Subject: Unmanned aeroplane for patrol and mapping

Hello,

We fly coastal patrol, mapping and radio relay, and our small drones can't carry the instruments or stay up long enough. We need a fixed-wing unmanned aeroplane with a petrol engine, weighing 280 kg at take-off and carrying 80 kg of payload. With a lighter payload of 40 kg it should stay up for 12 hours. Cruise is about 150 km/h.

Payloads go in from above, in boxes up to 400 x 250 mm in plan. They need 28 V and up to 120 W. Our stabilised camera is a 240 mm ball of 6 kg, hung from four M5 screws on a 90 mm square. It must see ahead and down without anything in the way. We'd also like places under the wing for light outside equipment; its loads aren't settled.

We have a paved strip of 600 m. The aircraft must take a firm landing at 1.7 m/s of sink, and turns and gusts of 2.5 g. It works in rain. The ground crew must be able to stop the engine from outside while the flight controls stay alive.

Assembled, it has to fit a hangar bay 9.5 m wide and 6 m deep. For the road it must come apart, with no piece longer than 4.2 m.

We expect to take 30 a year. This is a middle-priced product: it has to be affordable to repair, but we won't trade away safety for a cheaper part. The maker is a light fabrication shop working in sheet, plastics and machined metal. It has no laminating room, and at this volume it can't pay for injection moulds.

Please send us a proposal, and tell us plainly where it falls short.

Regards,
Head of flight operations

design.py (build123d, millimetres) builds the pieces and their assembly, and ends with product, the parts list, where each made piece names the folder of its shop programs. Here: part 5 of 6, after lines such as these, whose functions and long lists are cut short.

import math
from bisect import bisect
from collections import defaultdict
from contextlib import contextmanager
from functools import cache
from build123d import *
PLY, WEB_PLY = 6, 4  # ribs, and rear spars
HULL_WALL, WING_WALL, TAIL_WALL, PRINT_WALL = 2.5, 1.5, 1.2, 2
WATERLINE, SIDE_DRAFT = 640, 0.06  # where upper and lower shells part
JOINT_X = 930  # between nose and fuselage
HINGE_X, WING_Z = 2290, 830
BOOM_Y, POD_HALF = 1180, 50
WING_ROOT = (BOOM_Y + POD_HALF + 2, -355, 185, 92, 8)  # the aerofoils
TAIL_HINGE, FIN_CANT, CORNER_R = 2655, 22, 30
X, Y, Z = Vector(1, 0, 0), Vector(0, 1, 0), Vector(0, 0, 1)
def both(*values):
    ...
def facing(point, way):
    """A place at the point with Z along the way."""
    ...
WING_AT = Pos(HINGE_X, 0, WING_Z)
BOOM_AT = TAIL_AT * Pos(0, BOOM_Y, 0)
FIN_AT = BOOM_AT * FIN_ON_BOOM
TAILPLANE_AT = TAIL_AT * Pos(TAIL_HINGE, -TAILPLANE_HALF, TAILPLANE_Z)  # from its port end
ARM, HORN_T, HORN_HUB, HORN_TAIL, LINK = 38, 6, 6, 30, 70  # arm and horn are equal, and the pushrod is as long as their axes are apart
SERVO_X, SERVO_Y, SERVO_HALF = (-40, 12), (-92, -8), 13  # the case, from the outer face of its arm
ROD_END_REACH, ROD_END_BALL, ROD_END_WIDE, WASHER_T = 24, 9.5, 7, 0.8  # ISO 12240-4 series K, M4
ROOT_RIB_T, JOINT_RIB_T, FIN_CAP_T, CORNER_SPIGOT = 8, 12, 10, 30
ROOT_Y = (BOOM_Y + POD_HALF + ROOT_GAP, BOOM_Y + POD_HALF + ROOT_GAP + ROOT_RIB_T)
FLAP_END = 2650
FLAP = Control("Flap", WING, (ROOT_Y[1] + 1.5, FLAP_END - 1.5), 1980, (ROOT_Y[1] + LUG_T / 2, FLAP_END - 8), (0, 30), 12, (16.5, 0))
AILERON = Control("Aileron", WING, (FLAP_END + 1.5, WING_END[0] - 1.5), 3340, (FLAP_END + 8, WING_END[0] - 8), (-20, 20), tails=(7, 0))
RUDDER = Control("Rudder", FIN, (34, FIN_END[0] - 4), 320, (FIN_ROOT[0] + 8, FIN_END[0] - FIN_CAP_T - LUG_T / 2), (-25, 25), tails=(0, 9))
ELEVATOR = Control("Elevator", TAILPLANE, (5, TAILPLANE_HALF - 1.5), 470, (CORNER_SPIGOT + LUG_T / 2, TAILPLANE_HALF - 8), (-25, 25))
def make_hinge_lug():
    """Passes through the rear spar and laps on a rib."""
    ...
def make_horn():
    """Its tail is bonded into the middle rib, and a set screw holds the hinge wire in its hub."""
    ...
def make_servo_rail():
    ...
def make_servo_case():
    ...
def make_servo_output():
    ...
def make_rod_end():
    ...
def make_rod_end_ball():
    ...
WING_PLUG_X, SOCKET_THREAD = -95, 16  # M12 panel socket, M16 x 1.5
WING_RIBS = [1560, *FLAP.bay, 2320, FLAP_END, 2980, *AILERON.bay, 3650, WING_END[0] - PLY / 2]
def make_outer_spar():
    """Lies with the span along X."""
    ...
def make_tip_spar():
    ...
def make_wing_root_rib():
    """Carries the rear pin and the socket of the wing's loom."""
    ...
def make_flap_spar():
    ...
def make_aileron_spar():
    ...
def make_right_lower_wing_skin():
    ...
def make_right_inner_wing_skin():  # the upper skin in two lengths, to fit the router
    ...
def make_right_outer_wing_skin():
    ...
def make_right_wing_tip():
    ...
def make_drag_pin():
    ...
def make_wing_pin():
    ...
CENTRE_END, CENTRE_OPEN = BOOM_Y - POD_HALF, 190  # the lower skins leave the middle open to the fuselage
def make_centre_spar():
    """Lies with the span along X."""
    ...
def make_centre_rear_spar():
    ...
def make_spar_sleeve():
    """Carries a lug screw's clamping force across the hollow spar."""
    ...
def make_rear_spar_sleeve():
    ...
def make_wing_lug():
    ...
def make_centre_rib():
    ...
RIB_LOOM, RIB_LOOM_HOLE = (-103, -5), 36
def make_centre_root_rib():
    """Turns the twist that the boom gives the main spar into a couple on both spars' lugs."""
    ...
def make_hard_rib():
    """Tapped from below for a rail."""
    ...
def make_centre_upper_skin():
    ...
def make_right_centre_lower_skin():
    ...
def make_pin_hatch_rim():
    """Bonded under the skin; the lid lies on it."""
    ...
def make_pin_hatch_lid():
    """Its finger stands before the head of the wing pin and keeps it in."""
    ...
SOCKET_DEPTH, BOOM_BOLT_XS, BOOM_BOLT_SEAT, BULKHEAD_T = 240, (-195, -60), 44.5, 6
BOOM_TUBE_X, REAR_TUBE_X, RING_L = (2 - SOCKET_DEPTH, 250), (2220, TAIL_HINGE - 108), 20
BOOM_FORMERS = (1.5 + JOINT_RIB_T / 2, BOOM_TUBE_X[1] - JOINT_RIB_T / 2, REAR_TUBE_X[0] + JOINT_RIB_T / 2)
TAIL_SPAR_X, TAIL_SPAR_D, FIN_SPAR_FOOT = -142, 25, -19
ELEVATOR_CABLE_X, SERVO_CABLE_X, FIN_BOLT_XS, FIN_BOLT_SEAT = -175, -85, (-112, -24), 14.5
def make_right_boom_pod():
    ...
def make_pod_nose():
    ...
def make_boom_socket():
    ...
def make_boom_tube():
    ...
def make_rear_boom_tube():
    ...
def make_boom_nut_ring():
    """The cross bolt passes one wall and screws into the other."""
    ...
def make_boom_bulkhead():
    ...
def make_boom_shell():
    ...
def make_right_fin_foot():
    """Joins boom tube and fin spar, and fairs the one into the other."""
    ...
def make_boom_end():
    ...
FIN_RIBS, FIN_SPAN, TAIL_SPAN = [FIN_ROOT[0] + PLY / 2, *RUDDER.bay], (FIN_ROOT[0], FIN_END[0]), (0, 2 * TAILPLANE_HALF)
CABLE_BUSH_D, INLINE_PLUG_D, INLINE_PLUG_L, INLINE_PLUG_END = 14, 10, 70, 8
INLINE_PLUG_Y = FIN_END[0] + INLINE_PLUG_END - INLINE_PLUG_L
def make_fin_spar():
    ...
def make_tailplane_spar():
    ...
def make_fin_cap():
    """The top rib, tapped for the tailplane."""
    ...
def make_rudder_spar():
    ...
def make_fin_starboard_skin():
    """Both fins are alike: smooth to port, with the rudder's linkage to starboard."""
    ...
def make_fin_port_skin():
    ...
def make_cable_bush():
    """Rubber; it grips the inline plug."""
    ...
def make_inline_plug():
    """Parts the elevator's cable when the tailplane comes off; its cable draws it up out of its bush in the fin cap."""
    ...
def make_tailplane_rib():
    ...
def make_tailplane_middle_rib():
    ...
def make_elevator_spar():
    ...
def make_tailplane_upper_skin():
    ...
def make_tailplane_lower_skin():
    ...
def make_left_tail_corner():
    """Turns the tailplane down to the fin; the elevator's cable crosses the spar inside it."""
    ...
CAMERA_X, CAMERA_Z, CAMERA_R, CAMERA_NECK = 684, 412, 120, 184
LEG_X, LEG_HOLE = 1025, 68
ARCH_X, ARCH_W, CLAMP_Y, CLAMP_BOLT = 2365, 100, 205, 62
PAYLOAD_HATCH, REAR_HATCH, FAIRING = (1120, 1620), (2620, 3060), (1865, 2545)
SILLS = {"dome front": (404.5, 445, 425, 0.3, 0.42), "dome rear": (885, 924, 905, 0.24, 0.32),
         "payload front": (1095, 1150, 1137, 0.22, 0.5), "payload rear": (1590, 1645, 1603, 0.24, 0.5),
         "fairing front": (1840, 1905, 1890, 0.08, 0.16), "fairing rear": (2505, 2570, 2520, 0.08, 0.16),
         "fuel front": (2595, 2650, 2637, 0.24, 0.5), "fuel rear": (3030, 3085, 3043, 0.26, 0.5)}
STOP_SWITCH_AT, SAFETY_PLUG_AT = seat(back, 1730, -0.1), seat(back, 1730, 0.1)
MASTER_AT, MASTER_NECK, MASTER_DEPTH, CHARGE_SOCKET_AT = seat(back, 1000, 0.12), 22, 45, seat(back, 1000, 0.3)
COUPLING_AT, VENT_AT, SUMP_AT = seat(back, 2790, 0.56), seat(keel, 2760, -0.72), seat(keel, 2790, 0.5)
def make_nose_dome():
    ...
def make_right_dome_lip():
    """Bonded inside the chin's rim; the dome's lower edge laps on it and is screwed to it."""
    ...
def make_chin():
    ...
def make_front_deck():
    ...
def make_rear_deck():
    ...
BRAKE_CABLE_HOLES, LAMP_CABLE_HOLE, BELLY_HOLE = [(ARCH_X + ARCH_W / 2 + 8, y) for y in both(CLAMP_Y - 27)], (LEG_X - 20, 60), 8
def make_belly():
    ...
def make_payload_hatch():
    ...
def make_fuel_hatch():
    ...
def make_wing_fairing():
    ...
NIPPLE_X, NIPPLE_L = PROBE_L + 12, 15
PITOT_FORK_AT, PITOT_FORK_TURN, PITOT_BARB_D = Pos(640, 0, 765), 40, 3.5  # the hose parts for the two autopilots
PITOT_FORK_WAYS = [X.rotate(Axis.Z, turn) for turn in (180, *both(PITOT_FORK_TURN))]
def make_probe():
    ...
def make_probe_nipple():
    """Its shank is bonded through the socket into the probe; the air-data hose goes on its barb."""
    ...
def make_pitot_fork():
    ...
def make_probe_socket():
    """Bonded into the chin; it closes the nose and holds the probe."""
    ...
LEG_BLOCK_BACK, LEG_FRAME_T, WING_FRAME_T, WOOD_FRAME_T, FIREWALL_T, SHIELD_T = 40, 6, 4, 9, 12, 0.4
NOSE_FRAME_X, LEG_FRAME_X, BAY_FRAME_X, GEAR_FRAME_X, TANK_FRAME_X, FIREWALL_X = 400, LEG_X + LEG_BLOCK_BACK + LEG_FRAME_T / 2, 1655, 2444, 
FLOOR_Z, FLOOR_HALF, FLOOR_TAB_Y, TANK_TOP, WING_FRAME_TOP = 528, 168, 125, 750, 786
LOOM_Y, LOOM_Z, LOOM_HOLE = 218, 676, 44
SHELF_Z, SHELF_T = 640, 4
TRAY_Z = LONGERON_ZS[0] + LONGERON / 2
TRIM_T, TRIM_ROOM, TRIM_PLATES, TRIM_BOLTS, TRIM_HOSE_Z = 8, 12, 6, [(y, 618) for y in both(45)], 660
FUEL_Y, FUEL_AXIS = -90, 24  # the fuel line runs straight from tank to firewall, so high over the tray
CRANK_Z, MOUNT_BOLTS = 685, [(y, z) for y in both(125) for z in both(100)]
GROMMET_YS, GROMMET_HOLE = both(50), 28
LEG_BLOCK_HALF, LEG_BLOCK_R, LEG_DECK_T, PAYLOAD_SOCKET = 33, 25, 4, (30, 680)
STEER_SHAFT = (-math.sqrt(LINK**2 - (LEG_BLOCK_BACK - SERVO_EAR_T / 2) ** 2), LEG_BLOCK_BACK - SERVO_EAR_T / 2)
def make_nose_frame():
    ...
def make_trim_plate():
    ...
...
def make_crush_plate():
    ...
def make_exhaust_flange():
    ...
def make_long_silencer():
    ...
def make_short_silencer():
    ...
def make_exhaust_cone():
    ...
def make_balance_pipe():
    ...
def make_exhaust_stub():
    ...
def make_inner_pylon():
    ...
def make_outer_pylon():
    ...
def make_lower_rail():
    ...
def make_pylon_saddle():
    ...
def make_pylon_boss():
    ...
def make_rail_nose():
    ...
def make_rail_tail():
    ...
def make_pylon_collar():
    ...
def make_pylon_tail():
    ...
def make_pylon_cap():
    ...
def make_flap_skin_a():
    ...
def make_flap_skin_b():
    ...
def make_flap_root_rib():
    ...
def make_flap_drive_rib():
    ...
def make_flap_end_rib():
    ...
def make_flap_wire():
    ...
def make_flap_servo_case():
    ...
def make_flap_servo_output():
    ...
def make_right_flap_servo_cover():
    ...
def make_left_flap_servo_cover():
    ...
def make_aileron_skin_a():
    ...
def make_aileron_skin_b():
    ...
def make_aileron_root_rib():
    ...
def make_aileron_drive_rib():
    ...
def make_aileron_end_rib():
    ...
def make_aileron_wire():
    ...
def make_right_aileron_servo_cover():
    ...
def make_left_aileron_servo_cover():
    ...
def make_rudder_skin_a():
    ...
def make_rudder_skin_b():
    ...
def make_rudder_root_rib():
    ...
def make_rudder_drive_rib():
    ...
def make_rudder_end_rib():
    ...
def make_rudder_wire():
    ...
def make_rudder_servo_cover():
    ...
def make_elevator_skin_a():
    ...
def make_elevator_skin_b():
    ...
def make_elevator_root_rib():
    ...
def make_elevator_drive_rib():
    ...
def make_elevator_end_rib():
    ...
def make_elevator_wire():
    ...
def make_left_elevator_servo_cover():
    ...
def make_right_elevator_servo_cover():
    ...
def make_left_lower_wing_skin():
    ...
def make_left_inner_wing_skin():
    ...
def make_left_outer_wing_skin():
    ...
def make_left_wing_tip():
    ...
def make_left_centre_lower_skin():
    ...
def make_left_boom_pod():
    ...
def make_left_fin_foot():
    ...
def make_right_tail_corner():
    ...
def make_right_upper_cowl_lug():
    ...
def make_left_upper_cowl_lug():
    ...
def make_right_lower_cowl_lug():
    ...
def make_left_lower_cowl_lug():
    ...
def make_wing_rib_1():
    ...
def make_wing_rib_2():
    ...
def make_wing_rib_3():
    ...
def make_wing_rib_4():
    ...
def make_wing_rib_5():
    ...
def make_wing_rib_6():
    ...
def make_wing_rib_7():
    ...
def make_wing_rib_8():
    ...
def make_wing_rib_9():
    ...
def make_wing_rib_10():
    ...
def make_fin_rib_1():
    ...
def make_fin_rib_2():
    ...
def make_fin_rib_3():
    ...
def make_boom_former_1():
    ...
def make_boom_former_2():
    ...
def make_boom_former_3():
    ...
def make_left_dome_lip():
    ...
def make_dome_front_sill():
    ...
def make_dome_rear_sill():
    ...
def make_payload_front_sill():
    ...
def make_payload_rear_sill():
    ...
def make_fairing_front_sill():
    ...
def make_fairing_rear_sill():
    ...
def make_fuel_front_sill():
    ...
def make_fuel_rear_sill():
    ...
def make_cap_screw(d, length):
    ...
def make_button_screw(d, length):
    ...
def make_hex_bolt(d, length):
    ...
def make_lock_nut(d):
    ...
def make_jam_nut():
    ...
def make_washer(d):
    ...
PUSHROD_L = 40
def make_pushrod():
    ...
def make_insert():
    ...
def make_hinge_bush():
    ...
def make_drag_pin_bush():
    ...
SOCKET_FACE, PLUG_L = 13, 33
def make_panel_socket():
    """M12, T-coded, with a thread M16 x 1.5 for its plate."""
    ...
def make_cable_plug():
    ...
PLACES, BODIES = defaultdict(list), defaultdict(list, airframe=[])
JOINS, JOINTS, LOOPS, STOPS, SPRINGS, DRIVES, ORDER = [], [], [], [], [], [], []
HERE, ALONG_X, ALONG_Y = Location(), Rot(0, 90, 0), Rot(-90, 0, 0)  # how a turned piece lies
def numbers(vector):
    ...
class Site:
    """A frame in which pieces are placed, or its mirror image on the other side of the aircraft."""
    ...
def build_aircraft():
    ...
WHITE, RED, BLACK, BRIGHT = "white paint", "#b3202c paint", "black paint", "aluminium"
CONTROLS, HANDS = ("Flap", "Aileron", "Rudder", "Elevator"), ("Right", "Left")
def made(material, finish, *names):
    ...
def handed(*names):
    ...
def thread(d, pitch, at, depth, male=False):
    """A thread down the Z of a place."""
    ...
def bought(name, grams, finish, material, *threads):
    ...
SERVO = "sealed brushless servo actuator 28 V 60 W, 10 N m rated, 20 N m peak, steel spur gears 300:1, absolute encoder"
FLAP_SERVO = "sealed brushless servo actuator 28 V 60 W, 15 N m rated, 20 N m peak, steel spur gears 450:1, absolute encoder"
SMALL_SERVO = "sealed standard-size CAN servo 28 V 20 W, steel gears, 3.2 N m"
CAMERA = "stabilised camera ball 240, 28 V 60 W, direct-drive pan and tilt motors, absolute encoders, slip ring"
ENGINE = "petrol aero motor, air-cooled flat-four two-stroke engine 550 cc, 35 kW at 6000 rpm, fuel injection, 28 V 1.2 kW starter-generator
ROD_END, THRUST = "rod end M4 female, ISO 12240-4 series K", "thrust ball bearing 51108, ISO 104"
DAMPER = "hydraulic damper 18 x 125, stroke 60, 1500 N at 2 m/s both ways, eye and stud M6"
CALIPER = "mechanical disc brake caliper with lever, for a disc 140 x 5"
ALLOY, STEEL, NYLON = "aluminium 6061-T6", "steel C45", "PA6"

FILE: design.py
def piece_list():
    pieces = {
        **made("PC-ABS", WHITE, "Nose dome", "Chin", "Front deck", "Rear deck", "Belly", "Payload hatch", "Fuel hatch", "Wing fairing", "Centre upper skin", "Tailplane upper skin", "Tailplane lower skin",
               *handed("centre lower skin", "lower wing skin", "inner wing skin", "outer wing skin"), "Fin port skin", "Fin starboard skin", *(f"{c} skin {half}" for c in CONTROLS for half in "AB")),
        **made("PA12", WHITE, "Probe socket", "Pod nose", "Boom end", "Pin hatch lid", "Pylon saddle", "Pylon cap",
               *handed("wing tip", "boom pod", "fin foot", "tail corner", "cowl", "flap servo cover", "aileron servo cover", "elevator servo cover"), "Rudder servo cover"),
        **made("PA12", "white plastic", "Pin hatch rim", "Cowl strap", *handed("upper cowl lug", "lower cowl lug", "dome lip"), *(f"{name.capitalize()} sill" for name in SILLS), *(f"{c} {where} rib" for c in CONTROLS for where in ("root", "drive", "end"))),
        **made("PA12", RED, "Rail nose", "Rail tail", "Pylon collar", "Pylon tail"),
        **made("PA12", BLACK, "Hub cap"),
        **made("ABS", "black plastic", "Side grille", "Top grille"),
        **made("plywood", "birch", "Nose frame", "Joint frame", "Bay frame", "Tank frame", "Firewall", "Floor", "Floor bearer", "Centre rib", "Flap spar", "Aileron spar", "Rudder spar", "Elevator spar", "Tailplane rib",
               "Tailplane middle rib", *(f"{name} {k + 1}" for name, rows in (("Wing rib", WING_RIBS), ("Fin rib", FIN_RIBS), ("Boom former", BOOM_FORMERS)) for k in range(len(rows)))),
        **made("beech", "beech", "Propeller"),
        **made("aluminium 7075-T6", BRIGHT, "Centre spar", "Outer spar", "Tip spar", "Fin spar", "Tailplane spar", "Wing lug", "Spar frame", "Centre root rib", "Leg deck", "Gear beam"),
        **made("aluminium 7075-T6", BLACK, "Gear arch", "Nose leg", "Gear clamp", "Clamp sleeve"),
        **made("aluminium 5052-H32", WHITE, "Boom shell"),
        **made("aluminium 5052-H32", BLACK, "Baffle"),
        **made("mild steel S235", "zinc steel", "Trim plate"),
        **made(ALLOY, BRIGHT, "Rear spar frame", "Gear frame", "Leg frame", "Longeron", "Avionics shelf", "Engine tray", "Leg block", "Tiller", "Leg plug", "Centre rear spar",
               "Hard rib", "Wing root rib", "Hinge lug", "Horn", "Servo rail", "Boom socket", "Boom tube", "Rear boom tube", "Boom nut ring", "Boom bulkhead", "Fin cap",
               "Pylon boss", "Crush plate", "Spar sleeve", "Rear spar sleeve", "Main bearing spacer", "Nose bearing spacer"),
        **made(ALLOY, WHITE, "Probe", "Inner pylon", "Outer pylon", "Lower rail"),
        **made(ALLOY, BLACK, "Main hub half", "Nose hub half", "Disc carrier", "Torque plate", "Upper collar", "Fork crown", "Fork plate", "Upper link", "Lower link", "Nose axle spacer"),
        **made("alloy steel 42CrMo4", "blackened steel", "Wing pin", "Drag pin", "Stub axle"),
        **made("alloy steel 42CrMo4", "chrome", "Piston"),
        **made("structural steel S355", BLACK, "Mount base", "Mount ring", "Mount strut"),
        **made("stainless steel 420", "stainless steel", "Brake disc"),
        **made("stainless steel 304", "stainless steel", "Fire shield", "Exhaust flange", "Long silencer", "Short silencer", "Exhaust cone", "Balance pipe", "Exhaust stub", *(f"{c} wire" for c in CONTROLS)),
        **made("spring steel", "blackened steel", "Strut spring"),
        **made("rubber NBR", "black rubber", "Gear pad", "Bump ring", "Tank pad"),
        **made("FR4", "green", "Distribution board"),
        **{f"{kind} case": bought(name, 370, BLACK, ALLOY) for kind, name in (("Servo", SERVO), ("Flap servo", FLAP_SERVO))},
        **{f"{kind} output": bought(name, 30, BRIGHT, ALLOY, thread(4, 0.7, facing((0, 0, ARM), Y), HORN_T)) for kind, name in (("Servo", SERVO), ("Flap servo", FLAP_SERVO))},
        "Small servo case": bought(SMALL_SERVO, 60, "black plastic", NYLON),
        "Throttle servo output": bought(SMALL_SERVO, 1.9, "steel", STEEL),
        "Brake servo output": bought(SMALL_SERVO, 4, BLACK, ALLOY, thread(4, 0.7, Pos(BRAKE_ARM, 0, TORQUE_PLATE_Y - BRAKE_PLANE + LEVER_T / 2), LEVER_T)),
        "Rod end": bought(ROD_END, 9, "zinc steel", STEEL, thread(4, 0.7, facing((0, 0, -ROD_END_REACH), -Z), 10)),
        "Rod end ball": bought(ROD_END, 2, "steel", STEEL),
        "Hinge bush": bought("flanged plain bush 4 x 5.5 x 4, flange 9.5, plastic", 0.12, "grey plastic", NYLON),
        "Leg bush": bought("flanged plain bush 40 x 44 x 30, flange 52, steel-backed PTFE, friction 0.08", 70, "steel", STEEL),
        "Piston bush": bought("sintered bronze bush 30 x 38 x 30, ISO 2795", 85, "brass", "phosphor bronze"),
        "Drag pin bush": bought("wrapped composite bush 10 x 12 x 15", 4, "steel", STEEL),
        "Snap ring": {**bought("bore circlip without lugs, snap ring SB 38 x 1.5, groove 39 x 1.6", 3, "blackened steel", "spring steel"), "flexible": True},
        "Wiper": bought("rod wiper 30 x 40 x 5, NBR", 3, "black rubber", "rubber NBR"),
        "Thrust shaft washer": bought(THRUST, 45, "steel", STEEL),
        "Thrust housing washer": bought(THRUST, 75, "steel", STEEL),
        "Shoulder screw": bought("shoulder screw ISO 7379, shoulder 8 x 10, thread M6", 11, "blackened steel", STEEL, thread(6, 1, Pos(0, 0, -SHOULDER_L), 10.8, True)),
        "Standoff": bought("brass spacer bolt M3 x 10, male and female", 2.1, "brass", "brass C360", thread(3, 0.5, HERE, 6, True), thread(3, 0.5, Pos(0, 0, STANDOFF_H), 7)),
        "Main tyre": bought("aircraft tyre 250 x 80 with tube", 1250, "black rubber", "rubber"),
        "Nose tyre": bought("aircraft tyre 200 x 60 with tube", 650, "black rubber", "rubber"),
        "Caliper": bought(CALIPER, 160, BLACK, ALLOY, *(thread(6, 1, facing((x, AXLE_FLANGE_Y, z), -Y), 14) for x, z in CALIPER_SCREWS)),
        "Caliper lever": bought(CALIPER, 30, BLACK, ALLOY, thread(4, 0.7, facing((BRAKE_LINK_X, BRAKE_PLANE - LEVER_T / 2, 0), -Y), LEVER_T)),
        "Taxi lamp": bought("LED taxi lamp 28 V 20 W, stud M8", 320, RED, ALLOY, thread(8, 1.25, facing((0, COLLAR_R, UPPER_COLLAR_Z + COLLAR_T / 2), Y), LAMP_STUD, True)),
        "Camera base": bought(CAMERA, 1400, BLACK, ALLOY, *(thread(5, 0.8, Pos(x, y, CAMERA_TOP), 12) for x, y in DAMPERS)),
        "Camera yoke": bought(CAMERA, 1700, BLACK, ALLOY),
        "Camera ball": bought(CAMERA, 2850, BLACK, ALLOY),
        "Day lens": bought(CAMERA, 13, "#d6d63c plastic", "glass"),
        "Thermal lens": bought(CAMERA, 15, "dark grey plastic", "glass"),
        "Camera damper": bought("rubber buffer 20 x 20, M5 stud and socket", 16, "black rubber", "rubber NR", thread(5, 0.8, HERE, 10, True), thread(5, 0.8, Pos(0, 0, DAMPER_H), 8)),
        "Isolator": bought("rubber buffer 40 x 30, 70 Shore A, M8 stud and socket", 85, "black rubber", "rubber NR", thread(8, 1.25, HERE, 20, True), thread(8, 1.25, Pos(0, 0, ISOLATOR_H), 10)),
        "Engine": bought(ENGINE, 21000, BRIGHT, "aluminium A356", *(thread(8, 1.25, facing((ENGINE_X, y, z), -X), 22) for y, z in ISOLATORS),
                         *(thread(5, 0.8, Pos(x, y, CRANKCASE_TOP), 12) for x, y in BAFFLE_SCREWS),
                         *(thread(5, 0.8, at * facing((x, y, 0), -Z), 12) for at in CAN_PLACES for x, y in CAN_SCREWS),
                         *(thread(4, 0.7, facing((THROTTLE_SERVO_X + HOBBY_EAR_T, y, THROTTLE_Z + z), -X), 6) for y, z in HOBBY_HOLES)),
        "Crankshaft": bought(ENGINE, 2500, "steel", STEEL, *(thread(8, 1.25, facing((PROP_X, y, z), X), 15) for y, z in PROP_BOLTS)),
        "Throttle spindle": bought(ENGINE, 40, "brass", "brass C360"),
        "Fuel tank": bought("sealed aircraft fuel cell 71 l for petrol, with baffle foam, flop-tube pick-up, sump tube, level sender and four hose barbs", 4000, "black plastic", "HDPE"),
        **{name: bought(f"{what}, M16 x 1.5 with hose barb", grams, BRIGHT, ALLOY, thread(SOCKET_THREAD, 1.5, HERE, shank, True)) for name, what, grams, shank in
           (("Fuel coupling", "dry-break fuel coupling", 16, 9), ("Vent fitting", "tank vent with flame arrester", 10, 9), ("Sump valve", "push-to-drain sump valve", 10, 9))},
        "Fuel union": bought("bulkhead union M16 x 1.5 with two hose barbs", 40, "stainless steel", "stainless steel 304", thread(SOCKET_THREAD, 1.5, HERE, UNION_SHANK, True)),
        "Probe nipple": bought("hose nipple, plain shank 6, barb 3", 6, "brass", "brass C360"),
        "Pitot fork": bought("Y hose connector, three barbs for a bore of 3", 0.5, "white plastic", NYLON),
        "Damper body": bought(DAMPER, 110, BLACK, STEEL),
        "Damper rod": bought(DAMPER, 45, "chrome", STEEL, thread(6, 1, Pos(0, 0, PISTON_TOP), DAMPER_STUD, True)),
        "Bus hub": bought("CAN hub 28 V 2 W, two autopilot inputs with change-over, eight isolated ports, each terminated with 120 ohm", 70, "dark grey paint", ALLOY),
        "Master switch": bought("sealed battery isolator, two poles, 32 V 100 A each, with removable key", 130, "black plastic", NYLON, thread(MASTER_NECK, 1, Pos(0, 0, 6), 8, True)),
        "Master switch nut": bought("panel nut M22 x 1", 6, "steel", STEEL, thread(MASTER_NECK, 1, Pos(0, 0, 3), 3)),
        "Blanking plug": bought(f"blind grommet {GROMMET_HOLE} for a wall of {WOOD_FRAME_T}", 4, "black rubber", "rubber NBR"),
        "Baffle grommet": bought(f"grommet {BAFFLE_HOLE} for a wall of {BAFFLE_T}, silicone", 0.8, "black rubber", "silicone"),
        "Fuel valve": bought("petrol shut-off valve 28 V 6 W", 140, "brass", "brass C360"),
        "Fuel pump": bought("petrol pump 28 V 50 W, 3 bar, with regulator", 420, BRIGHT, ALLOY),
        "Fuel filter": bought("petrol filter 10 um", 110, BRIGHT, ALLOY),
        "Engine controller": bought("engine control unit 28 V 40 W, with drivers for ignition, injector, pump and valve", 650, BLACK, ALLOY),
        "Battery": bought("lithium-ion battery 7S 25.2 V 17 Ah, with 60 A fuse, protection board and thermistor", 2600, "blue plastic", "ABS"),
        "Flight controller": bought("autopilot 28 V 6 W, with inertial unit, satellite receiver and air data", 280, "dark grey paint", ALLOY),
        "Data link": bought("radio data link 1.4 GHz, 28 V 30 W", 450, "dark grey paint", ALLOY),
        "Regulator": bought("starter-generator controller and charger 28 V 40 A, 60 A to start", 620, BLACK, ALLOY),
        "Altimeter": bought("radar altimeter 24 GHz, 28 V 3 W", 160, "dark grey plastic", "ABS"),
        "Stop switch": bought("sealed toggle switch with locking lever, 28 V 20 A", 35, "steel", STEEL, thread(12, 0.75, Pos(0, 0, 9), 11, True)),
        "Stop switch nut": bought("panel nut M12 x 0.75", 2, "steel", STEEL, thread(12, 0.75, Pos(0, 0, 3), 3)),
        "Socket nut": bought("panel nut M16 x 1.5", 3, "steel", STEEL, thread(SOCKET_THREAD, 1.5, Pos(0, 0, 3), 3)),
        "Panel socket": bought("panel socket M12, T-coded, 4 poles, 63 V 12 A", 22, "steel", "brass C360", thread(SOCKET_THREAD, 1.5, HERE, 9, True), thread(12, 1, Pos(0, 0, SOCKET_FACE), 9)),
        "Cable plug": bought("cable plug M12, T-coded, 4 poles, 63 V 12 A", 28, "black plastic", NYLON, thread(12, 1, HERE, 8.5, True)),
        "Inline plug": bought("inline plug and coupling M8, keyed, 4 poles, 30 V 4 A", 14, "black plastic", NYLON),
        "Cable bush": bought("flanged rubber sleeve 9.5 x 14 x 11", 1.4, "black rubber", "rubber NBR"),
        "Belly grommet": bought("flanged rubber sleeve 4.2 x 8.2 x 6.5, flange 15", 0.6, "black rubber", "rubber NBR"),
        "Firewall grommet": bought("firewall grommet 28, silicone", 5, "black rubber", "silicone"),
        **{f"{name} grommet": bought(f"grommet {hole} for a wall of {wall}", grams, "black rubber", "rubber NBR") for name, hole, wall, grams in
           (("Frame", LOOM_HOLE, WING_FRAME_T, 4), ("Leg frame", LOOM_HOLE, LEG_FRAME_T, 4.5), ("Bay frame", LOOM_HOLE, WOOD_FRAME_T, 5.5), ("Rib", RIB_LOOM_HOLE, ROOT_RIB_T, 4))},
        "Insert": {"bought": "INSERT M4x8"}, "Pushrod": {"bought": f"ROD M4x{PUSHROD_L}"}, "Jam nut": {"bought": "ISO4035 M4"},
        "Leg pin": {"bought": f"ISO2338 6x{LEG_PIN_L}"}, "Crown pin": {"bought": f"ISO2338 8x{CROWN_PIN_L}"},
        **{f"{kind} bearing {ring} ring": {"bought": f"BEARING {number}"} for kind, number in (("Main", 6004), ("Nose", 6001)) for ring in ("inner", "outer")},
    }
    for kind, standard in (("Screw", "ISO4762"), ("Button screw", "ISO7380"), ("Hex bolt", "ISO4017"), ("Set screw", "ISO4026"), ("Lock nut", "ISO7040"), ("Washer", "ISO7089")):
        pieces.update({name: {"bought": name.replace(kind, standard)} for name in PLACES if name.startswith(kind + " M")})
    pieces["Washer M6"]["finish"] = "blackened steel"
    return pieces


# ---------------------------------------------------------------- cables and hoses

POWER, SIGNAL, FUEL = "red rubber", "black rubber", "#d9a520 rubber"


def cable(d, *points, finish=SIGNAL, end_on="airframe"):
    """Straight runs between the points, bent at each corner with three diameters' radius or more."""
    points = [Vector(*point) for point in points]
    through = []
    for k, (a, b) in enumerate(zip(points, points[1:])):
        way, first, last = (b - a).normalized(), k == 0, k == len(points) - 2
        lead = min(3.2 * d, (b - a).length / (1 if first or last else 2))
        for point in (a if first else a + way * lead, b if last else b - way * lead):
            if not through or math.dist(through[-1][1], point) > 0.5:
                through.append(["airframe", numbers(point), numbers(way)])
    through[-1][0] = end_on
    return {"d": d, "finish": finish, "through": through}

def looms():
    deck_z, tray_z, trunk, aft, over = SHELF_Z + SHELF_T, TRAY_Z + SHELF_T, LEG_FRAME_X - 60, TANK_FRAME_X + 30, CRANK_Z + THROTTLE_Z + 2
    entry_z, front = deck_z + STANDOFF_H + 6, BOARD_X - BOARD_SIZE[1] / 2
    plug_z, run_z = deck_z + STANDOFF_H + BOARD_T + PLUG_HIGH, 702
    unit_top = lambda name: deck_z + SHELF_UNITS[name][2]
    battery_x, hub_x = SHELF_UNITS["Battery"][3][0][0] + SHELF_UNITS["Battery"][0] / 2, SHELF_UNITS["Bus hub"][3][0][0]
    pilot, inside = unit_top("Flight controller"), lambda at, depth: (at * Pos(0, 0, -depth)).position

    def duct(side, dy, dz, *xs):
        return [(x, side * (LOOM_Y + dy), LOOM_Z + dz) for x in xs]

    def plug(name, z=run_z):
        x, y, _ = (BOARD_AT * Pos(*OUTLETS[name])).position
        return [(x, y, plug_z), (x, y, z)]

    def output(name, z=run_z):
        return [*plug(name, z), (JOINT_X + 15, -OUTLETS[name][0], z)]

    def inlet(name, lead=40):
        return [(front - lead, -INLETS[name], entry_z), (front, -INLETS[name], entry_z)]

    def grommet(side, dz):
        return [(x, side * GROMMET_YS[1], CRANK_Z + dz) for x in (FIREWALL_X - 35, FIREWALL_X + 40)]

    def spare(x, z, step, turns):
        """Turns of spare cable in the centre wing's last bay: the plug is coupled outside, before boom or wing goes home."""
        corners = [(x, CENTRE_END - 30), (x + 85, CENTRE_END - 30), (x + 85, CENTRE_END - 130), (x, CENTRE_END - 130)] * turns
        return [(*corner, z + step * k / (len(corners) - 1)) for k, corner in enumerate(corners)]

    cables = []
    for site, side, hand in zip(Site().sides(), (1, -1), ("right", "left")):
        wing, boom, fin, hub = (site.on(at).point for at in (WING_AT, BOOM_AT, FIN_AT, Pos(MAIN_X, MAIN_Y, MAIN_WHEEL.r)))
        tail, corner = (Site(TAILPLANE_AT * at, side > 0).point for at in (HERE, Pos(0, 0, -CORNER_R) * Rot(45 - FIN_CANT / 2, 0, 0)))
        riser = lambda x, z: [site.point(HINGE_X + x, LOOM_Y - 4, TANK_TOP + 18), site.point(HINGE_X + x, CENTRE_OPEN - 25, TANK_TOP + 24), wing(x, CENTRE_OPEN - 25, z)]
        poles = [(MASTER_AT * Pos(x, side * 10, -MASTER_DEPTH)).position for x in both(14)]
        feed, back_feed = [(pole.X, pole.Y, z) for pole, z in zip(poles, (850, 815))]
        cables += [
            cable(6, *output(f"{hand} wing"), *duct(side, -4, 13, trunk, HINGE_X + WING_PLUG_X), *riser(WING_PLUG_X, 0), *(wing(*at) for at in spare(WING_PLUG_X, 0, 8, 1)),
                  wing(WING_PLUG_X, CENTRE_END - 10, 8), wing(WING_PLUG_X, BOOM_Y - 25, 0), wing(WING_PLUG_X, ROOT_Y[0] - SOCKET_FACE - PLUG_L, 0)),
            cable(6, *output(f"{hand} boom"), *duct(side, -11, 6, trunk, HINGE_X - 112), *riser(-112, -10), *(wing(*at) for at in spare(-112, -10, -8, 1)),
                  wing(-112, BOOM_Y, -12), boom(-302, 0, 0), boom(BOOM_TUBE_X[0] - SOCKET_FACE - PLUG_L, 0, 0)),
            cable(4.5, wing(WING_PLUG_X, ROOT_Y[0] + 9, 3), wing(WING_PLUG_X, WING_ROOT[0] + 60, 3), wing(SERVO_CABLE_X, WING_RIBS[0], 8), wing(SERVO_CABLE_X, FLAP.arm + SERVO_Y[0], 8)),
            cable(4.5, wing(WING_PLUG_X, ROOT_Y[0] + 9, -3), wing(WING_PLUG_X, WING_ROOT[0] + 60, -3), wing(SERVO_CABLE_X, WING_RIBS[0], -7), wing(SERVO_CABLE_X, WING_RIBS[3], -7),
                  wing(SERVO_CABLE_X, FLAP_END, 0), wing(SERVO_CABLE_X, AILERON.arm + SERVO_Y[0], 0)),
            cable(4, boom(BOOM_TUBE_X[0] + 9, 3, 0), boom(BOOM_BOLT_XS[0] - 12, 11, 0), boom(0, 11, 0), fin(ELEVATOR_CABLE_X - 40, 0, -18), fin(TAIL_SPAR_X + 25, 0, -18), fin(SERVO_CABLE_X, 0, 0), fin(SERVO_CABLE_X, RUDDER.arm + SERVO_Y[0], 0)),
            cable(4, boom(BOOM_TUBE_X[0] + 9, -3, 0), boom(BOOM_BOLT_XS[0] - 12, -11, 0), boom(0, -11, 0), fin(ELEVATOR_CABLE_X, 0, 0),
                  *(fin(ELEVATOR_CABLE_X, y, 0) for y in (INLINE_PLUG_Y, INLINE_PLUG_Y + INLINE_PLUG_L)), corner(ELEVATOR_CABLE_X, 0, CORNER_R),
                  tail(ELEVATOR_CABLE_X, 1, 0), tail(SERVO_CABLE_X - 2, 1, 0), tail(SERVO_CABLE_X - 2, ELEVATOR.arm + SERVO_Y[0], 0)),
            cable(11, (battery_x, side * 46, 720), (660, side * 46, 720), (700, side * 46, 850), (JOINT_X - 40, feed[1], 850), feed, poles[0], finish=POWER),
            cable(11, poles[1], back_feed, (JOINT_X - 40, back_feed[1], 815), (front - 45, -INLETS[f"{hand} battery"], 790), *inlet(f"{hand} battery", 45), finish=POWER),
            cable(4, *plug(f"{hand} autopilot", 712), (820, side * 125, 712), (820, side * 125, pilot)),
            *(cable(4, (880, side * 125, pilot), (880, side * 125, z), (hub_x - 7, y, z), (hub_x - 7, y, unit_top("Bus hub"))) for y, z in ((side * 81, 692), (side * -62, 740 + 4 * side))),
        ]
        x, y = BRAKE_CABLE_HOLES[1]
        cables.append(cable(3.5, *output(f"{hand} brake"), *duct(side, 8, 8, trunk, x - 20), site.point(x, CLAMP_Y, 575), site.point(x, y + 6, 555), site.point(x, y, 525), site.point(x, y, ARCH_UNDER + 10),
                            site.point(x + 24, y + 4, ARCH_UNDER + 10), site.point(x + 22, ARCH_TOP, ARCH_UNDER + 8), hub(50, -108, 102), hub(BRAKE_SERVO_AT[0], -58, 107),
                            hub(BRAKE_SERVO_AT[0], -58, BRAKE_SERVO_AT[1] + HOBBY_CASE[1])))
        name, switch = ("safety plug", inside(SAFETY_PLUG_AT, 9)) if side > 0 else ("stop switch", inside(STOP_SWITCH_AT, HULL_WALL + 24))
        cables.append(cable(4, switch, switch - Z * 70, site.point(switch.X, LOOM_Y, TANK_TOP + 25), *duct(side, 11, -1, switch.X, trunk), site.point(JOINT_X + 15, 140, 725),
                            (front - 20, -INLETS[name], 725), *inlet(name, 20), finish=POWER))
    for name in [*list(OUTLETS)[:8], "engine"]:  # each loom's CAN pair leaves it for a port of its own
        cables.append(cable(3, (hub_x + 5, -OUTLETS[name][0], unit_top("Bus hub")), (hub_x + 5, -OUTLETS[name][0], run_z)))
    tip = lambda name, out=BARB_L: (TANK_PORTS[name][0] * Pos(0, 0, out)).position
    ends = {name: [(at[0][0] + way * (length / 2 + BARB_L), FUEL_Y, FUEL_Z) for way in (-1, 1)] for name, (length, _, _, at) in TRAY_UNITS.items()}
    charge, tail_of = inside(CHARGE_SOCKET_AT, 9), lambda at, lead=0: inside(at, 9 + BARB_L + lead)
    stem, *branches = [(PITOT_FORK_AT * Pos(way * BARB_L)).position for way in PITOT_FORK_WAYS]
    return cables + [
        cable(6, *output("engine"), *duct(1, -8, -8, trunk, aft), (aft + 50, 100, tray_z + 22), (2835, 100, tray_z + 22)),
        cable(7, (2965, 100, tray_z + 22), (3020, 100, tray_z + 22), *grommet(1, -3), (3220, BAFFLE_LEADS[0], over), (3372, BAFFLE_LEADS[0], over), (3372, BAFFLE_LEADS[0], CRANK_Z + CRANKCASE_TOP)),
        cable(3.5, *output("throttle"), *duct(1, 3, -12, trunk, aft), *grommet(1, 5), (3215, BAFFLE_LEADS[1], over), (THROTTLE_SERVO_X - HOBBY_DOWN, BAFFLE_LEADS[1], over)),
        cable(4, (2900, 55, FUEL_Z), (2900, FUEL_Y + 21, FUEL_Z)),
        cable(4, (2850, 55, FUEL_Z), (2850, 10, FUEL_Z), (2790, -30, FUEL_Z), (2790, FUEL_Y + 17, FUEL_Z)),
        cable(3.5, (2880, 100, tray_z + TRAY_UNITS["Engine controller"][2]), (2880, 100, 700), (2780, 0, 790), (SENDER_X, 0, 790), (SENDER_X, 0, TANK_ROOF + 10)),
        cable(13, (ENGINE_X - 70, -35, CRANK_Z - 5), *grommet(-1, 0)[::-1], *duct(-1, -3, -9, aft + 20, trunk), (JOINT_X + 15, -130, 765), (730, -150, 765), (730, -150, unit_top("Regulator")), finish=POWER),
        cable(13, (665, -96, entry_z + 8), (665, -INLETS["generator"], entry_z + 8), *inlet("generator"), finish=POWER),
        cable(3.5, *plug("engine", 718), (742, -110, 718), (742, -110, unit_top("Regulator"))),
        cable(5, charge, charge - Z * 90, (JOINT_X - 40, 90, 780), (front - 25, -INLETS["charger"], 770), *inlet("charger", 25), finish=POWER),
        cable(6, *output("payload", 714), (LEG_X - 25, PAYLOAD_SOCKET[0], 702), (LEG_X + 10, *PAYLOAD_SOCKET), (LEG_FRAME_X + LEG_FRAME_T / 2 - 9, *PAYLOAD_SOCKET), finish=POWER),
        cable(4.5, *output("nose"), (LEG_X - 60, -122, entry_z), (LEG_X + 5, -122, entry_z), (LEG_X + 5, -122, 590), (LEG_X, -75, 580), (LEG_X + STEER_SHAFT[1] - SERVO_HALF, -75, 580)),
        cable(4, *output("nose"), (LEG_X - 55, 70, 645), (LEG_X + 5, 70, 640), (LEG_X + 5, 70, 595), (*LAMP_CABLE_HOLE, 560), (*LAMP_CABLE_HOLE, 480), (LEG_X + 5, 62, 420), (LEG_X + LAMP_AT[0], LAMP_AT[1], 390),
              (LEG_X + LAMP_AT[0], LAMP_AT[1], LAMP_AT[2] + 50), end_on="nose steering"),
        cable(4, *plug("data link", 705), (790, 125, 705), (720, 125, 705), (720, 125, unit_top("Data link"))),
        cable(4, (790, 138, deck_z + 18), (750, 138, deck_z + 18)),
        cable(4, (805, -130, pilot), (805, -130, 735), (700, 110, 735), (700, 110, unit_top("Data link"))),
        cable(6, *plug("camera", 750), (CAMERA_X, 0, 750), (CAMERA_X, 0, SHELF_Z - DAMPER_H)),
        cable(3, (hub_x - 7, 24, unit_top("Bus hub")), (hub_x - 7, 24, 750), plug("camera", 750)[1]),
        cable(4, *output("altimeter", 722), *duct(1, 0, 0, trunk, aft), (aft + 60, 20, tray_z + 60), (2965, -12, tray_z + 60), (2965, -12, tray_z + TRAY_UNITS["Altimeter"][2])),
        cable(3, (hub_x - 7, -OUTLETS["altimeter"][0], unit_top("Bus hub")), (hub_x - 7, -OUTLETS["altimeter"][0], 722)),
        cable(5, (NIPPLE_X + NIPPLE_L, 0, WATERLINE), (245, 0, WATERLINE), (280, 0, TRIM_HOSE_Z), (428, 0, TRIM_HOSE_Z), (428, 0, stem.Z), stem, finish="clear"),
        *(cable(5, branch, (820, y, 745), (820, y, pilot), finish="clear") for branch, y in zip(branches, both(150))),
        cable(8, tip("outlet"), ends["Fuel valve"][0], finish=FUEL),
        cable(8, ends["Fuel valve"][1], ends["Fuel pump"][0], finish=FUEL),
        cable(8, ends["Fuel pump"][1], ends["Fuel filter"][0], finish=FUEL),
        cable(8, ends["Fuel filter"][1], (MOUNT_BASE_X - UNION_SHANK - BARB_L, FUEL_Y, FUEL_Z), finish=FUEL),
        cable(8, (MOUNT_BASE_X + 4 + BARB_L, FUEL_Y, FUEL_Z), (3185, FUEL_Y + 4, FUEL_Z), (3190, -84, 735), (3235, -28, over), (3300, BAFFLE_LEADS[2], over), (THROTTLE_X, BAFFLE_LEADS[2], over),
              (THROTTLE_X, -28, over), finish=FUEL),
        cable(12, tail_of(COUPLING_AT), tail_of(COUPLING_AT, 40), (2740, 100, 805), (SENDER_X, 100, 805), tip("fill"), finish=FUEL),
        cable(12, tip("vent"), (SENDER_X, -100, 830), (2775, -140, 800), (2775, -143, 600), tail_of(VENT_AT), finish=FUEL),
        cable(8, tip("sump"), (2790, 100, 575), tail_of(SUMP_AT), finish=FUEL),
    ]


def placed(name, part):
    return [place * part for place in PLACES[name]]


if __name__ == "__main__":
    build_aircraft()
    assembly = Compound(children=[
        *placed("Spar frame", make_spar_frame()),  # Spar frame
        *placed("Longeron", make_longeron()),  # Longeron
        *placed("Floor", make_floor()),  # Floor
        *placed("Rear spar frame", make_rear_spar_frame()),  # Rear spar frame
        *placed("Gear frame", make_gear_frame()),  # Gear frame
        *placed("Gear beam", make_gear_beam()),  # Gear beam
        *placed("Fuel tank", make_fuel_tank()),  # Fuel tank
        *placed("Tank frame", make_tank_frame()),  # Tank frame
        *placed("Engine tray", make_engine_tray()),  # Engine tray
        *placed("Engine controller", make_engine_controller()),  # Engine controller
        *placed("Screw M4x8", make_cap_screw(4, 8)),  # Screw M4x8
        *placed("Fuel valve", make_fuel_valve()),  # Fuel valve
        *placed("Fuel pump", make_fuel_pump()),  # Fuel pump
        *placed("Fuel filter", make_fuel_filter()),  # Fuel filter
        *placed("Altimeter", make_altimeter()),  # Altimeter
        *placed("Firewall", make_firewall()),  # Firewall
        *placed("Fire shield", make_fire_shield()),  # Fire shield
        *placed("Firewall grommet", make_firewall_grommet()),  # Firewall grommet
        *placed("Bay frame", make_bay_frame()),  # Bay frame
        *placed("Leg frame", make_leg_frame()),  # Leg frame
        *placed("Floor bearer", make_floor_bearer()),  # Floor bearer
        *placed("Leg block", make_leg_block()),  # Leg block
        *placed("Leg bush", make_leg_bush()),  # Leg bush
        *placed("Screw M8x20", make_cap_screw(8, 20)),  # Screw M8x20
        *placed("Leg deck", make_leg_deck()),  # Leg deck
        *placed("Panel socket", make_panel_socket()),  # Panel socket
        *placed("Leg frame grommet", make_leg_frame_grommet()),  # Leg frame grommet
        *placed("Frame grommet", make_frame_grommet()),  # Frame grommet
        *placed("Joint frame", make_joint_frame()),  # Joint frame
        *placed("Avionics shelf", make_avionics_shelf()),  # Avionics shelf
        *placed("Nose frame", make_nose_frame()),  # Nose frame
        *placed("Mount base", make_mount_base()),  # Mount base
        *placed("Mount strut", make_mount_strut()),  # Mount strut
        *placed("Mount ring", make_mount_ring()),  # Mount ring
        *placed("Screw M10x35", make_cap_screw(10, 35)),  # Screw M10x35
        *placed("Washer M10", make_washer(10)),  # Washer M10
        *placed("Lock nut M10", make_lock_nut(10)),  # Lock nut M10
        *placed("Engine", make_engine()),  # Engine
        *placed("Crankshaft", make_crankshaft()),  # Crankshaft
        *placed("Throttle spindle", make_throttle_spindle()),  # Throttle spindle
        *placed("Isolator", make_isolator()),  # Isolator
        *placed("Small servo case", make_small_servo_case()),  # Small servo case
        *placed("Throttle servo output", make_throttle_servo_output()),  # Throttle servo output
        *placed("Screw M8x12", make_cap_screw(8, 12)),  # Screw M8x12
        *placed("Belly", make_belly()),  # Belly
        *placed("Insert", make_insert()),  # Insert
        *placed("Right lower cowl lug", make_right_lower_cowl_lug()),  # Right lower cowl lug
        *placed("Left lower cowl lug", make_left_lower_cowl_lug()),  # Left lower cowl lug
        *placed("Belly grommet", make_belly_grommet()),  # Belly grommet
        *placed("Chin", make_chin()),  # Chin
        *placed("Probe socket", make_probe_socket()),  # Probe socket
        *placed("Probe", make_probe()),  # Probe
        *placed("Gear arch", make_gear_arch()),  # Gear arch
        *placed("Gear pad", make_gear_pad()),  # Gear pad
        *placed("Torque plate", make_torque_plate()),  # Torque plate
        *placed("Stub axle", make_stub_axle()),  # Stub axle
        *placed("Screw M6x30", make_cap_screw(6, 30)),  # Screw M6x30
        *placed("Main hub half", make_main_hub_half()),  # Main hub half
        *placed("Main tyre", make_main_tyre()),  # Main tyre
        *placed("Main bearing outer ring", make_main_bearing_outer_ring()),  # Main bearing outer ring
        *placed("Main bearing inner ring", make_main_bearing_inner_ring()),  # Main bearing inner ring
        *placed("Main bearing spacer", make_main_bearing_spacer()),  # Main bearing spacer
        *placed("Disc carrier", make_disc_carrier()),  # Disc carrier
        *placed("Brake disc", make_brake_disc()),  # Brake disc
        *placed("Screw M5x100", make_cap_screw(5, 100)),  # Screw M5x100
        *placed("Lock nut M5", make_lock_nut(5)),  # Lock nut M5
        *placed("Lock nut M16", make_lock_nut(16)),  # Lock nut M16
        *placed("Hub cap", make_hub_cap()),  # Hub cap
        *placed("Washer M6", make_washer(6)),  # Washer M6
        *placed("Button screw M6x12", make_button_screw(6, 12)),  # Button screw M6x12
        *placed("Caliper", make_caliper()),  # Caliper
        *placed("Caliper lever", make_caliper_lever()),  # Caliper lever
        *placed("Screw M6x16", make_cap_screw(6, 16)),  # Screw M6x16
        *placed("Brake servo output", make_brake_servo_output()),  # Brake servo output
        *placed("Washer M4", make_washer(4)),  # Washer M4
        *placed("Pushrod", make_pushrod()),  # Pushrod
        *placed("Jam nut", make_jam_nut()),  # Jam nut
        *placed("Rod end", make_rod_end()),  # Rod end
        *placed("Rod end ball", make_rod_end_ball()),  # Rod end ball
        *placed("Screw M4x14", make_cap_screw(4, 14)),  # Screw M4x14
        *placed("Gear clamp", make_gear_clamp()),  # Gear clamp
        *placed("Screw M10x65", make_cap_screw(10, 65)),  # Screw M10x65
        *placed("Nose leg", make_nose_leg()),  # Nose leg
        *placed("Piston bush", make_piston_bush()),  # Piston bush
        *placed("Snap ring", make_snap_ring()),  # Snap ring
        *placed("Wiper", make_wiper()),  # Wiper
        *placed("Piston", make_piston()),  # Piston
        *placed("Strut spring", make_strut_spring()),  # Strut spring
        *placed("Leg plug", make_leg_plug()),  # Leg plug
        *placed("Upper collar", make_upper_collar()),  # Upper collar
        *placed("Set screw M6x8", make_set_screw(6, 8)),  # Set screw M6x8
        *placed("Taxi lamp", make_taxi_lamp()),  # Taxi lamp
        *placed("Bump ring", make_bump_ring()),  # Bump ring
        *placed("Fork crown", make_fork_crown()),  # Fork crown
        *placed("Crown pin", make_crown_pin()),  # Crown pin
        *placed("Fork plate", make_fork_plate()),  # Fork plate
        *placed("Button screw M6x16", make_button_screw(6, 16)),  # Button screw M6x16
        *placed("Nose hub half", make_nose_hub_half()),  # Nose hub half
        *placed("Nose tyre", make_nose_tyre()),  # Nose tyre
        *placed("Nose bearing outer ring", make_nose_bearing_outer_ring()),  # Nose bearing outer ring
        *placed("Nose bearing inner ring", make_nose_bearing_inner_ring()),  # Nose bearing inner ring
        *placed("Nose bearing spacer", make_nose_bearing_spacer()),  # Nose bearing spacer
        *placed("Screw M5x65", make_cap_screw(5, 65)),  # Screw M5x65
        *placed("Nose axle spacer", make_nose_axle_spacer()),  # Nose axle spacer
        *placed("Screw M12x110", make_cap_screw(12, 110)),  # Screw M12x110
        *placed("Lock nut M12", make_lock_nut(12)),  # Lock nut M12
        *placed("Upper link", make_upper_link()),  # Upper link
        *placed("Shoulder screw", make_shoulder_screw()),  # Shoulder screw
        *placed("Lower link", make_lower_link()),  # Lower link
        *placed("Thrust shaft washer", make_thrust_shaft_washer()),  # Thrust shaft washer
        *placed("Thrust housing washer", make_thrust_housing_washer()),  # Thrust housing washer
        *placed("Tiller", make_tiller()),  # Tiller
        *placed("Leg pin", make_leg_pin()),  # Leg pin
        *placed("Servo case", make_servo_case()),  # Servo case
        *placed("Servo output", make_servo_output()),  # Servo output
        *placed("Screw M4x10", make_cap_screw(4, 10)),  # Screw M4x10
        *placed("Camera base", make_camera_base()),  # Camera base
        *placed("Camera yoke", make_camera_yoke()),  # Camera yoke
        *placed("Camera ball", make_camera_ball()),  # Camera ball
        *placed("Day lens", make_day_lens()),  # Day lens
        *placed("Thermal lens", make_thermal_lens()),  # Thermal lens
        *placed("Camera damper", make_camera_damper()),  # Camera damper
        *placed("Screw M5x10", make_cap_screw(5, 10)),  # Screw M5x10
        *placed("Battery", make_battery()),  # Battery
        *placed("Flight controller", make_flight_controller()),  # Flight controller
        *placed("Data link", make_data_link()),  # Data link
        *placed("Regulator", make_regulator()),  # Regulator
        *placed("Standoff", make_standoff()),  # Standoff
        *placed("Distribution board", make_distribution_board()),  # Distribution board
        *placed("Screw M3x6", make_cap_screw(3, 6)),  # Screw M3x6
        *placed("Rear deck", make_rear_deck()),  # Rear deck
        *placed("Fairing rear sill", make_fairing_rear_sill()),  # Fairing rear sill
        *placed("Fuel front sill", make_fuel_front_sill()),  # Fuel front sill
        *placed("Fuel rear sill", make_fuel_rear_sill()),  # Fuel rear sill
        *placed("Right upper cowl lug", make_right_upper_cowl_lug()),  # Right upper cowl lug
        *placed("Left upper cowl lug", make_left_upper_cowl_lug()),  # Left upper cowl lug
        *placed("Front deck", make_front_deck()),  # Front deck
        *placed("Payload front sill", make_payload_front_sill()),  # Payload front sill
        *placed("Payload rear sill", make_payload_rear_sill()),  # Payload rear sill
        *placed("Fairing front sill", make_fairing_front_sill()),  # Fairing front sill
        *placed("Stop switch", make_stop_switch()),  # Stop switch
        *placed("Stop switch nut", make_stop_switch_nut()),  # Stop switch nut
        *placed("Cable plug", make_cable_plug()),  # Cable plug
        *placed("Socket nut", make_socket_nut()),  # Socket nut
        *placed("Dome front sill", make_dome_front_sill()),  # Dome front sill
        *placed("Dome rear sill", make_dome_rear_sill()),  # Dome rear sill
        *placed("Right cowl", make_right_cowl()),  # Right cowl
        *placed("Left cowl", make_left_cowl()),  # Left cowl
        *placed("Side grille", make_side_grille()),  # Side grille
        *placed("Top grille", make_top_grille()),  # Top grille
        *placed("Button screw M4x10", make_button_screw(4, 10)),  # Button screw M4x10
        *placed("Balance pipe", make_balance_pipe()),  # Balance pipe
        *placed("Exhaust stub", make_exhaust_stub()),  # Exhaust stub
        *placed("Long silencer", make_long_silencer()),  # Long silencer
        *placed("Exhaust flange", make_exhaust_flange()),  # Exhaust flange
        *placed("Exhaust cone", make_exhaust_cone()),  # Exhaust cone
        *placed("Short silencer", make_short_silencer()),  # Short silencer
        *placed("Screw M5x14", make_cap_screw(5, 14)),  # Screw M5x14
        *placed("Propeller", make_propeller()),  # Propeller
        *placed("Crush plate", make_crush_plate()),  # Crush plate
        *placed("Screw M8x75", make_cap_screw(8, 75)),  # Screw M8x75
        *placed("Centre spar", make_centre_spar()),  # Centre spar
        *placed("Centre root rib", make_centre_root_rib()),  # Centre root rib
        *placed("Centre rear spar", make_centre_rear_spar()),  # Centre rear spar
        *placed("Rib grommet", make_rib_grommet()),  # Rib grommet
        *placed("Spar sleeve", make_spar_sleeve()),  # Spar sleeve
        *placed("Wing lug", make_wing_lug()),  # Wing lug
        *placed("Screw M8x50", make_cap_screw(8, 50)),  # Screw M8x50
        *placed("Rear spar sleeve", make_rear_spar_sleeve()),  # Rear spar sleeve
        *placed("Screw M8x40", make_cap_screw(8, 40)),  # Screw M8x40
        *placed("Centre rib", make_centre_rib()),  # Centre rib
        *placed("Hard rib", make_hard_rib()),  # Hard rib
        *placed("Right boom pod", make_right_boom_pod()),  # Right boom pod
        *placed("Boom socket", make_boom_socket()),  # Boom socket
        *placed("Drag pin bush", make_drag_pin_bush()),  # Drag pin bush
        *placed("Pod nose", make_pod_nose()),  # Pod nose
        *placed("Left boom pod", make_left_boom_pod()),  # Left boom pod
        *placed("Centre upper skin", make_centre_upper_skin()),  # Centre upper skin
        *placed("Pin hatch rim", make_pin_hatch_rim()),  # Pin hatch rim
        *placed("Right centre lower skin", make_right_centre_lower_skin()),  # Right centre lower skin
        *placed("Left centre lower skin", make_left_centre_lower_skin()),  # Left centre lower skin
        *placed("Screw M10x16", make_cap_screw(10, 16)),  # Screw M10x16
        *placed("Pylon saddle", make_pylon_saddle()),  # Pylon saddle
        *placed("Inner pylon", make_inner_pylon()),  # Inner pylon
        *placed("Screw M6x40", make_cap_screw(6, 40)),  # Screw M6x40
        *placed("Outer pylon", make_outer_pylon()),  # Outer pylon
        *placed("Pylon cap", make_pylon_cap()),  # Pylon cap
        *placed("Pylon collar", make_pylon_collar()),  # Pylon collar
        *placed("Pylon tail", make_pylon_tail()),  # Pylon tail
        *placed("Pylon boss", make_pylon_boss()),  # Pylon boss
        *placed("Screw M6x55", make_cap_screw(6, 55)),  # Screw M6x55
        *placed("Lock nut M6", make_lock_nut(6)),  # Lock nut M6
        *placed("Rail nose", make_rail_nose()),  # Rail nose
        *placed("Lower rail", make_lower_rail()),  # Lower rail
        *placed("Rail tail", make_rail_tail()),  # Rail tail
        *placed("Boom tube", make_boom_tube()),  # Boom tube
        *placed("Boom nut ring", make_boom_nut_ring()),  # Boom nut ring
        *placed("Boom bulkhead", make_boom_bulkhead()),  # Boom bulkhead
        *placed("Rear boom tube", make_rear_boom_tube()),  # Rear boom tube
        *placed("Boom former 1", make_boom_former_1()),  # Boom former 1
        *placed("Boom former 2", make_boom_former_2()),  # Boom former 2
        *placed("Boom former 3", make_boom_former_3()),  # Boom former 3
        *placed("Right fin foot", make_right_fin_foot()),  # Right fin foot
        *placed("Boom end", make_boom_end()),  # Boom end
        *placed("Boom shell", make_boom_shell()),  # Boom shell
        *placed("Fin spar", make_fin_spar()),  # Fin spar
        *placed("Fin rib 1", make_fin_rib_1()),  # Fin rib 1
        *placed("Fin rib 2", make_fin_rib_2()),  # Fin rib 2
        *placed("Fin rib 3", make_fin_rib_3()),  # Fin rib 3
        *placed("Servo rail", make_servo_rail()),  # Servo rail
        *placed("Rudder spar", make_rudder_spar()),  # Rudder spar
        *placed("Fin cap", make_fin_cap()),  # Fin cap
        *placed("Hinge lug", make_hinge_lug()),  # Hinge lug
        *placed("Hinge bush", make_hinge_bush()),  # Hinge bush
        *placed("Cable bush", make_cable_bush()),  # Cable bush
        *placed("Fin port skin", make_fin_port_skin()),  # Fin port skin
        *placed("Fin starboard skin", make_fin_starboard_skin()),  # Fin starboard skin
        *placed("Rudder skin A", make_rudder_skin_a()),  # Rudder skin A
        *placed("Rudder root rib", make_rudder_root_rib()),  # Rudder root rib
        *placed("Rudder drive rib", make_rudder_drive_rib()),  # Rudder drive rib
        *placed("Rudder end rib", make_rudder_end_rib()),  # Rudder end rib
        *placed("Horn", make_horn()),  # Horn
        *placed("Rudder skin B", make_rudder_skin_b()),  # Rudder skin B
        *placed("Rudder wire", make_rudder_wire()),  # Rudder wire
        *placed("Set screw M3x4", make_set_screw(3, 4)),  # Set screw M3x4
        *placed("Rudder servo cover", make_rudder_servo_cover()),  # Rudder servo cover
        *placed("Screw M4x16", make_cap_screw(4, 16)),  # Screw M4x16
        *placed("Inline plug", make_inline_plug()),  # Inline plug
        *placed("Washer M8", make_washer(8)),  # Washer M8
        *placed("Screw M8x80", make_cap_screw(8, 80)),  # Screw M8x80
        *placed("Left fin foot", make_left_fin_foot()),  # Left fin foot
        *placed("Tailplane spar", make_tailplane_spar()),  # Tailplane spar
        *placed("Tailplane middle rib", make_tailplane_middle_rib()),  # Tailplane middle rib
        *placed("Tailplane rib", make_tailplane_rib()),  # Tailplane rib
        *placed("Elevator spar", make_elevator_spar()),  # Elevator spar

        *placed("Tailplane lower skin", make_tailplane_lower_skin()),  # Tailplane lower skin
        *placed("Tailplane upper skin", make_tailplane_upper_skin()),  # Tailplane upper skin
        *placed("Left tail corner", make_left_tail_corner()),  # Left tail corner
        *placed("Elevator skin B", make_elevator_skin_b()),  # Elevator skin B
        *placed("Elevator root rib", make_elevator_root_rib()),  # Elevator root rib
        *placed("Elevator drive rib", make_elevator_drive_rib()),  # Elevator drive rib
        *placed("Elevator end rib", make_elevator_end_rib()),  # Elevator end rib
        *placed("Elevator skin A", make_elevator_skin_a()),  # Elevator skin A
        *placed("Elevator wire", make_elevator_wire()),  # Elevator wire
        *placed("Left elevator servo cover", make_left_elevator_servo_cover()),  # Left elevator servo cover
        *placed("Right tail corner", make_right_tail_corner()),  # Right tail corner
        *placed("Right elevator servo cover", make_right_elevator_servo_cover()),  # Right elevator servo cover
        *placed("Screw M6x25", make_cap_screw(6, 25)),  # Screw M6x25
        *placed("Outer spar", make_outer_spar()),  # Outer spar
        *placed("Wing root rib", make_wing_root_rib()),  # Wing root rib
        *placed("Wing rib 1", make_wing_rib_1()),  # Wing rib 1
        *placed("Wing rib 2", make_wing_rib_2()),  # Wing rib 2
        *placed("Wing rib 3", make_wing_rib_3()),  # Wing rib 3
        *placed("Wing rib 4", make_wing_rib_4()),  # Wing rib 4
        *placed("Wing rib 5", make_wing_rib_5()),  # Wing rib 5
        *placed("Wing rib 6", make_wing_rib_6()),  # Wing rib 6
        *placed("Tip spar", make_tip_spar()),  # Tip spar
        *placed("Wing rib 7", make_wing_rib_7()),  # Wing rib 7
        *placed("Wing rib 8", make_wing_rib_8()),  # Wing rib 8
        *placed("Wing rib 9", make_wing_rib_9()),  # Wing rib 9
        *placed("Wing rib 10", make_wing_rib_10()),  # Wing rib 10
        *placed("Flap spar", make_flap_spar()),  # Flap spar
        *placed("Aileron spar", make_aileron_spar()),  # Aileron spar
        *placed("Drag pin", make_drag_pin()),  # Drag pin
        *placed("Right lower wing skin", make_right_lower_wing_skin()),  # Right lower wing skin
        *placed("Right inner wing skin", make_right_inner_wing_skin()),  # Right inner wing skin
        *placed("Right outer wing skin", make_right_outer_wing_skin()),  # Right outer wing skin
        *placed("Right wing tip", make_right_wing_tip()),  # Right wing tip
        *placed("Aileron skin B", make_aileron_skin_b()),  # Aileron skin B
        *placed("Aileron root rib", make_aileron_root_rib()),  # Aileron root rib
        *placed("Aileron drive rib", make_aileron_drive_rib()),  # Aileron drive rib
        *placed("Aileron end rib", make_aileron_end_rib()),  # Aileron end rib
        *placed("Aileron skin A", make_aileron_skin_a()),  # Aileron skin A
        *placed("Aileron wire", make_aileron_wire()),  # Aileron wire
        *placed("Right aileron servo cover", make_right_aileron_servo_cover()),  # Right aileron servo cover
        *placed("Flap skin B", make_flap_skin_b()),  # Flap skin B
        *placed("Flap root rib", make_flap_root_rib()),  # Flap root rib
        *placed("Flap drive rib", make_flap_drive_rib()),  # Flap drive rib
        *placed("Flap end rib", make_flap_end_rib()),  # Flap end rib
        *placed("Flap skin A", make_flap_skin_a()),  # Flap skin A
        *placed("Flap wire", make_flap_wire()),  # Flap wire
        *placed("Flap servo case", make_flap_servo_case()),  # Flap servo case
        *placed("Flap servo output", make_flap_servo_output()),  # Flap servo output
        *placed("Right flap servo cover", make_right_flap_servo_cover()),  # Right flap servo cover
        *placed("Wing pin", make_wing_pin()),  # Wing pin
        *placed("Pin hatch lid", make_pin_hatch_lid()),  # Pin hatch lid
        *placed("Left lower wing skin", make_left_lower_wing_skin()),  # Left lower wing skin
        *placed("Left inner wing skin", make_left_inner_wing_skin()),  # Left inner wing skin
        *placed("Left outer wing skin", make_left_outer_wing_skin()),  # Left outer wing skin
        *placed("Left wing tip", make_left_wing_tip()),  # Left wing tip
        *placed("Left aileron servo cover", make_left_aileron_servo_cover()),  # Left aileron servo cover
        *placed("Left flap servo cover", make_left_flap_servo_cover()),  # Left flap servo cover
        *placed("Trim plate", make_trim_plate()),  # Trim plate
        *placed("Tank pad", make_tank_pad()),  # Tank pad
        *placed("Fuel coupling", make_fuel_coupling()),  # Fuel coupling
        *placed("Vent fitting", make_vent_fitting()),  # Vent fitting
        *placed("Sump valve", make_sump_valve()),  # Sump valve
        *placed("Fuel union", make_fuel_union()),  # Fuel union
        *placed("Probe nipple", make_probe_nipple()),  # Probe nipple
        *placed("Pitot fork", make_pitot_fork()),  # Pitot fork
        *placed("Damper body", make_damper_body()),  # Damper body
        *placed("Damper rod", make_damper_rod()),  # Damper rod
        *placed("Bus hub", make_bus_hub()),  # Bus hub
        *placed("Master switch", make_master_switch()),  # Master switch
        *placed("Master switch nut", make_master_switch_nut()),  # Master switch nut
        *placed("Blanking plug", make_blanking_plug()),  # Blanking plug
        *placed("Baffle", make_baffle()),  # Baffle
        *placed("Baffle grommet", make_baffle_grommet()),  # Baffle grommet
        *placed("Bay frame grommet", make_bay_frame_grommet()),  # Bay frame grommet
        *placed("Cowl strap", make_cowl_strap()),  # Cowl strap
        *placed("Clamp sleeve", make_clamp_sleeve()),  # Clamp sleeve
        *placed("Right dome lip", make_right_dome_lip()),  # Right dome lip
        *placed("Left dome lip", make_left_dome_lip()),  # Left dome lip
        *placed("Hex bolt M10x120", make_hex_bolt(10, 120)),  # Hex bolt M10x120
        *placed("Nose dome", make_nose_dome()),  # Nose dome
        *placed("Payload hatch", make_payload_hatch()),  # Payload hatch
        *placed("Wing fairing", make_wing_fairing()),  # Wing fairing
        *placed("Fuel hatch", make_fuel_hatch()),  # Fuel hatch
    ])

    def pair(joint, right, left=None):
        return {f"right {joint}": right, f"left {joint}": right if left is None else left}

    product = {
        "name": "Twin-boom pusher UAV, 280 kg",
        "yearly": 30,
        "pieces": piece_list(),
        "bodies": dict(BODIES), "joins": JOINS, "joints": JOINTS, "loops": LOOPS, "stops": STOPS, "springs": SPRINGS, "drives": DRIVES,
        "tools": [{"on": "Floor-1", "at": [sum(PAYLOAD_HATCH) / 2, 0, FLOOR_Z + PLY], "payload_kg": 80}],
        "carries": [{"on": ["Floor-1"], "newtons": 800}],
        # It flies. As drawn, with six trim plates and no fuel, its centre of gravity is at x 2270 (2250 with a full tank), ahead of the neutral point,
        # which is at x 2370 at lift-off and 2300 at 45 m/s; the nose wheel carries 240 N, and it tips back only at 16 degrees.
        # For a margin of 15 % in cruise, an empty bay takes nine plates; one comes off for each 3.3 kg of payload.
        "balances": True,
        "rolls": {"along": [-1, 0, 0], "wheels": [["right wheel", "Main tyre-1"], ["left wheel", "Main tyre-2"], ["nose wheel", "Nose tyre-1"]]},
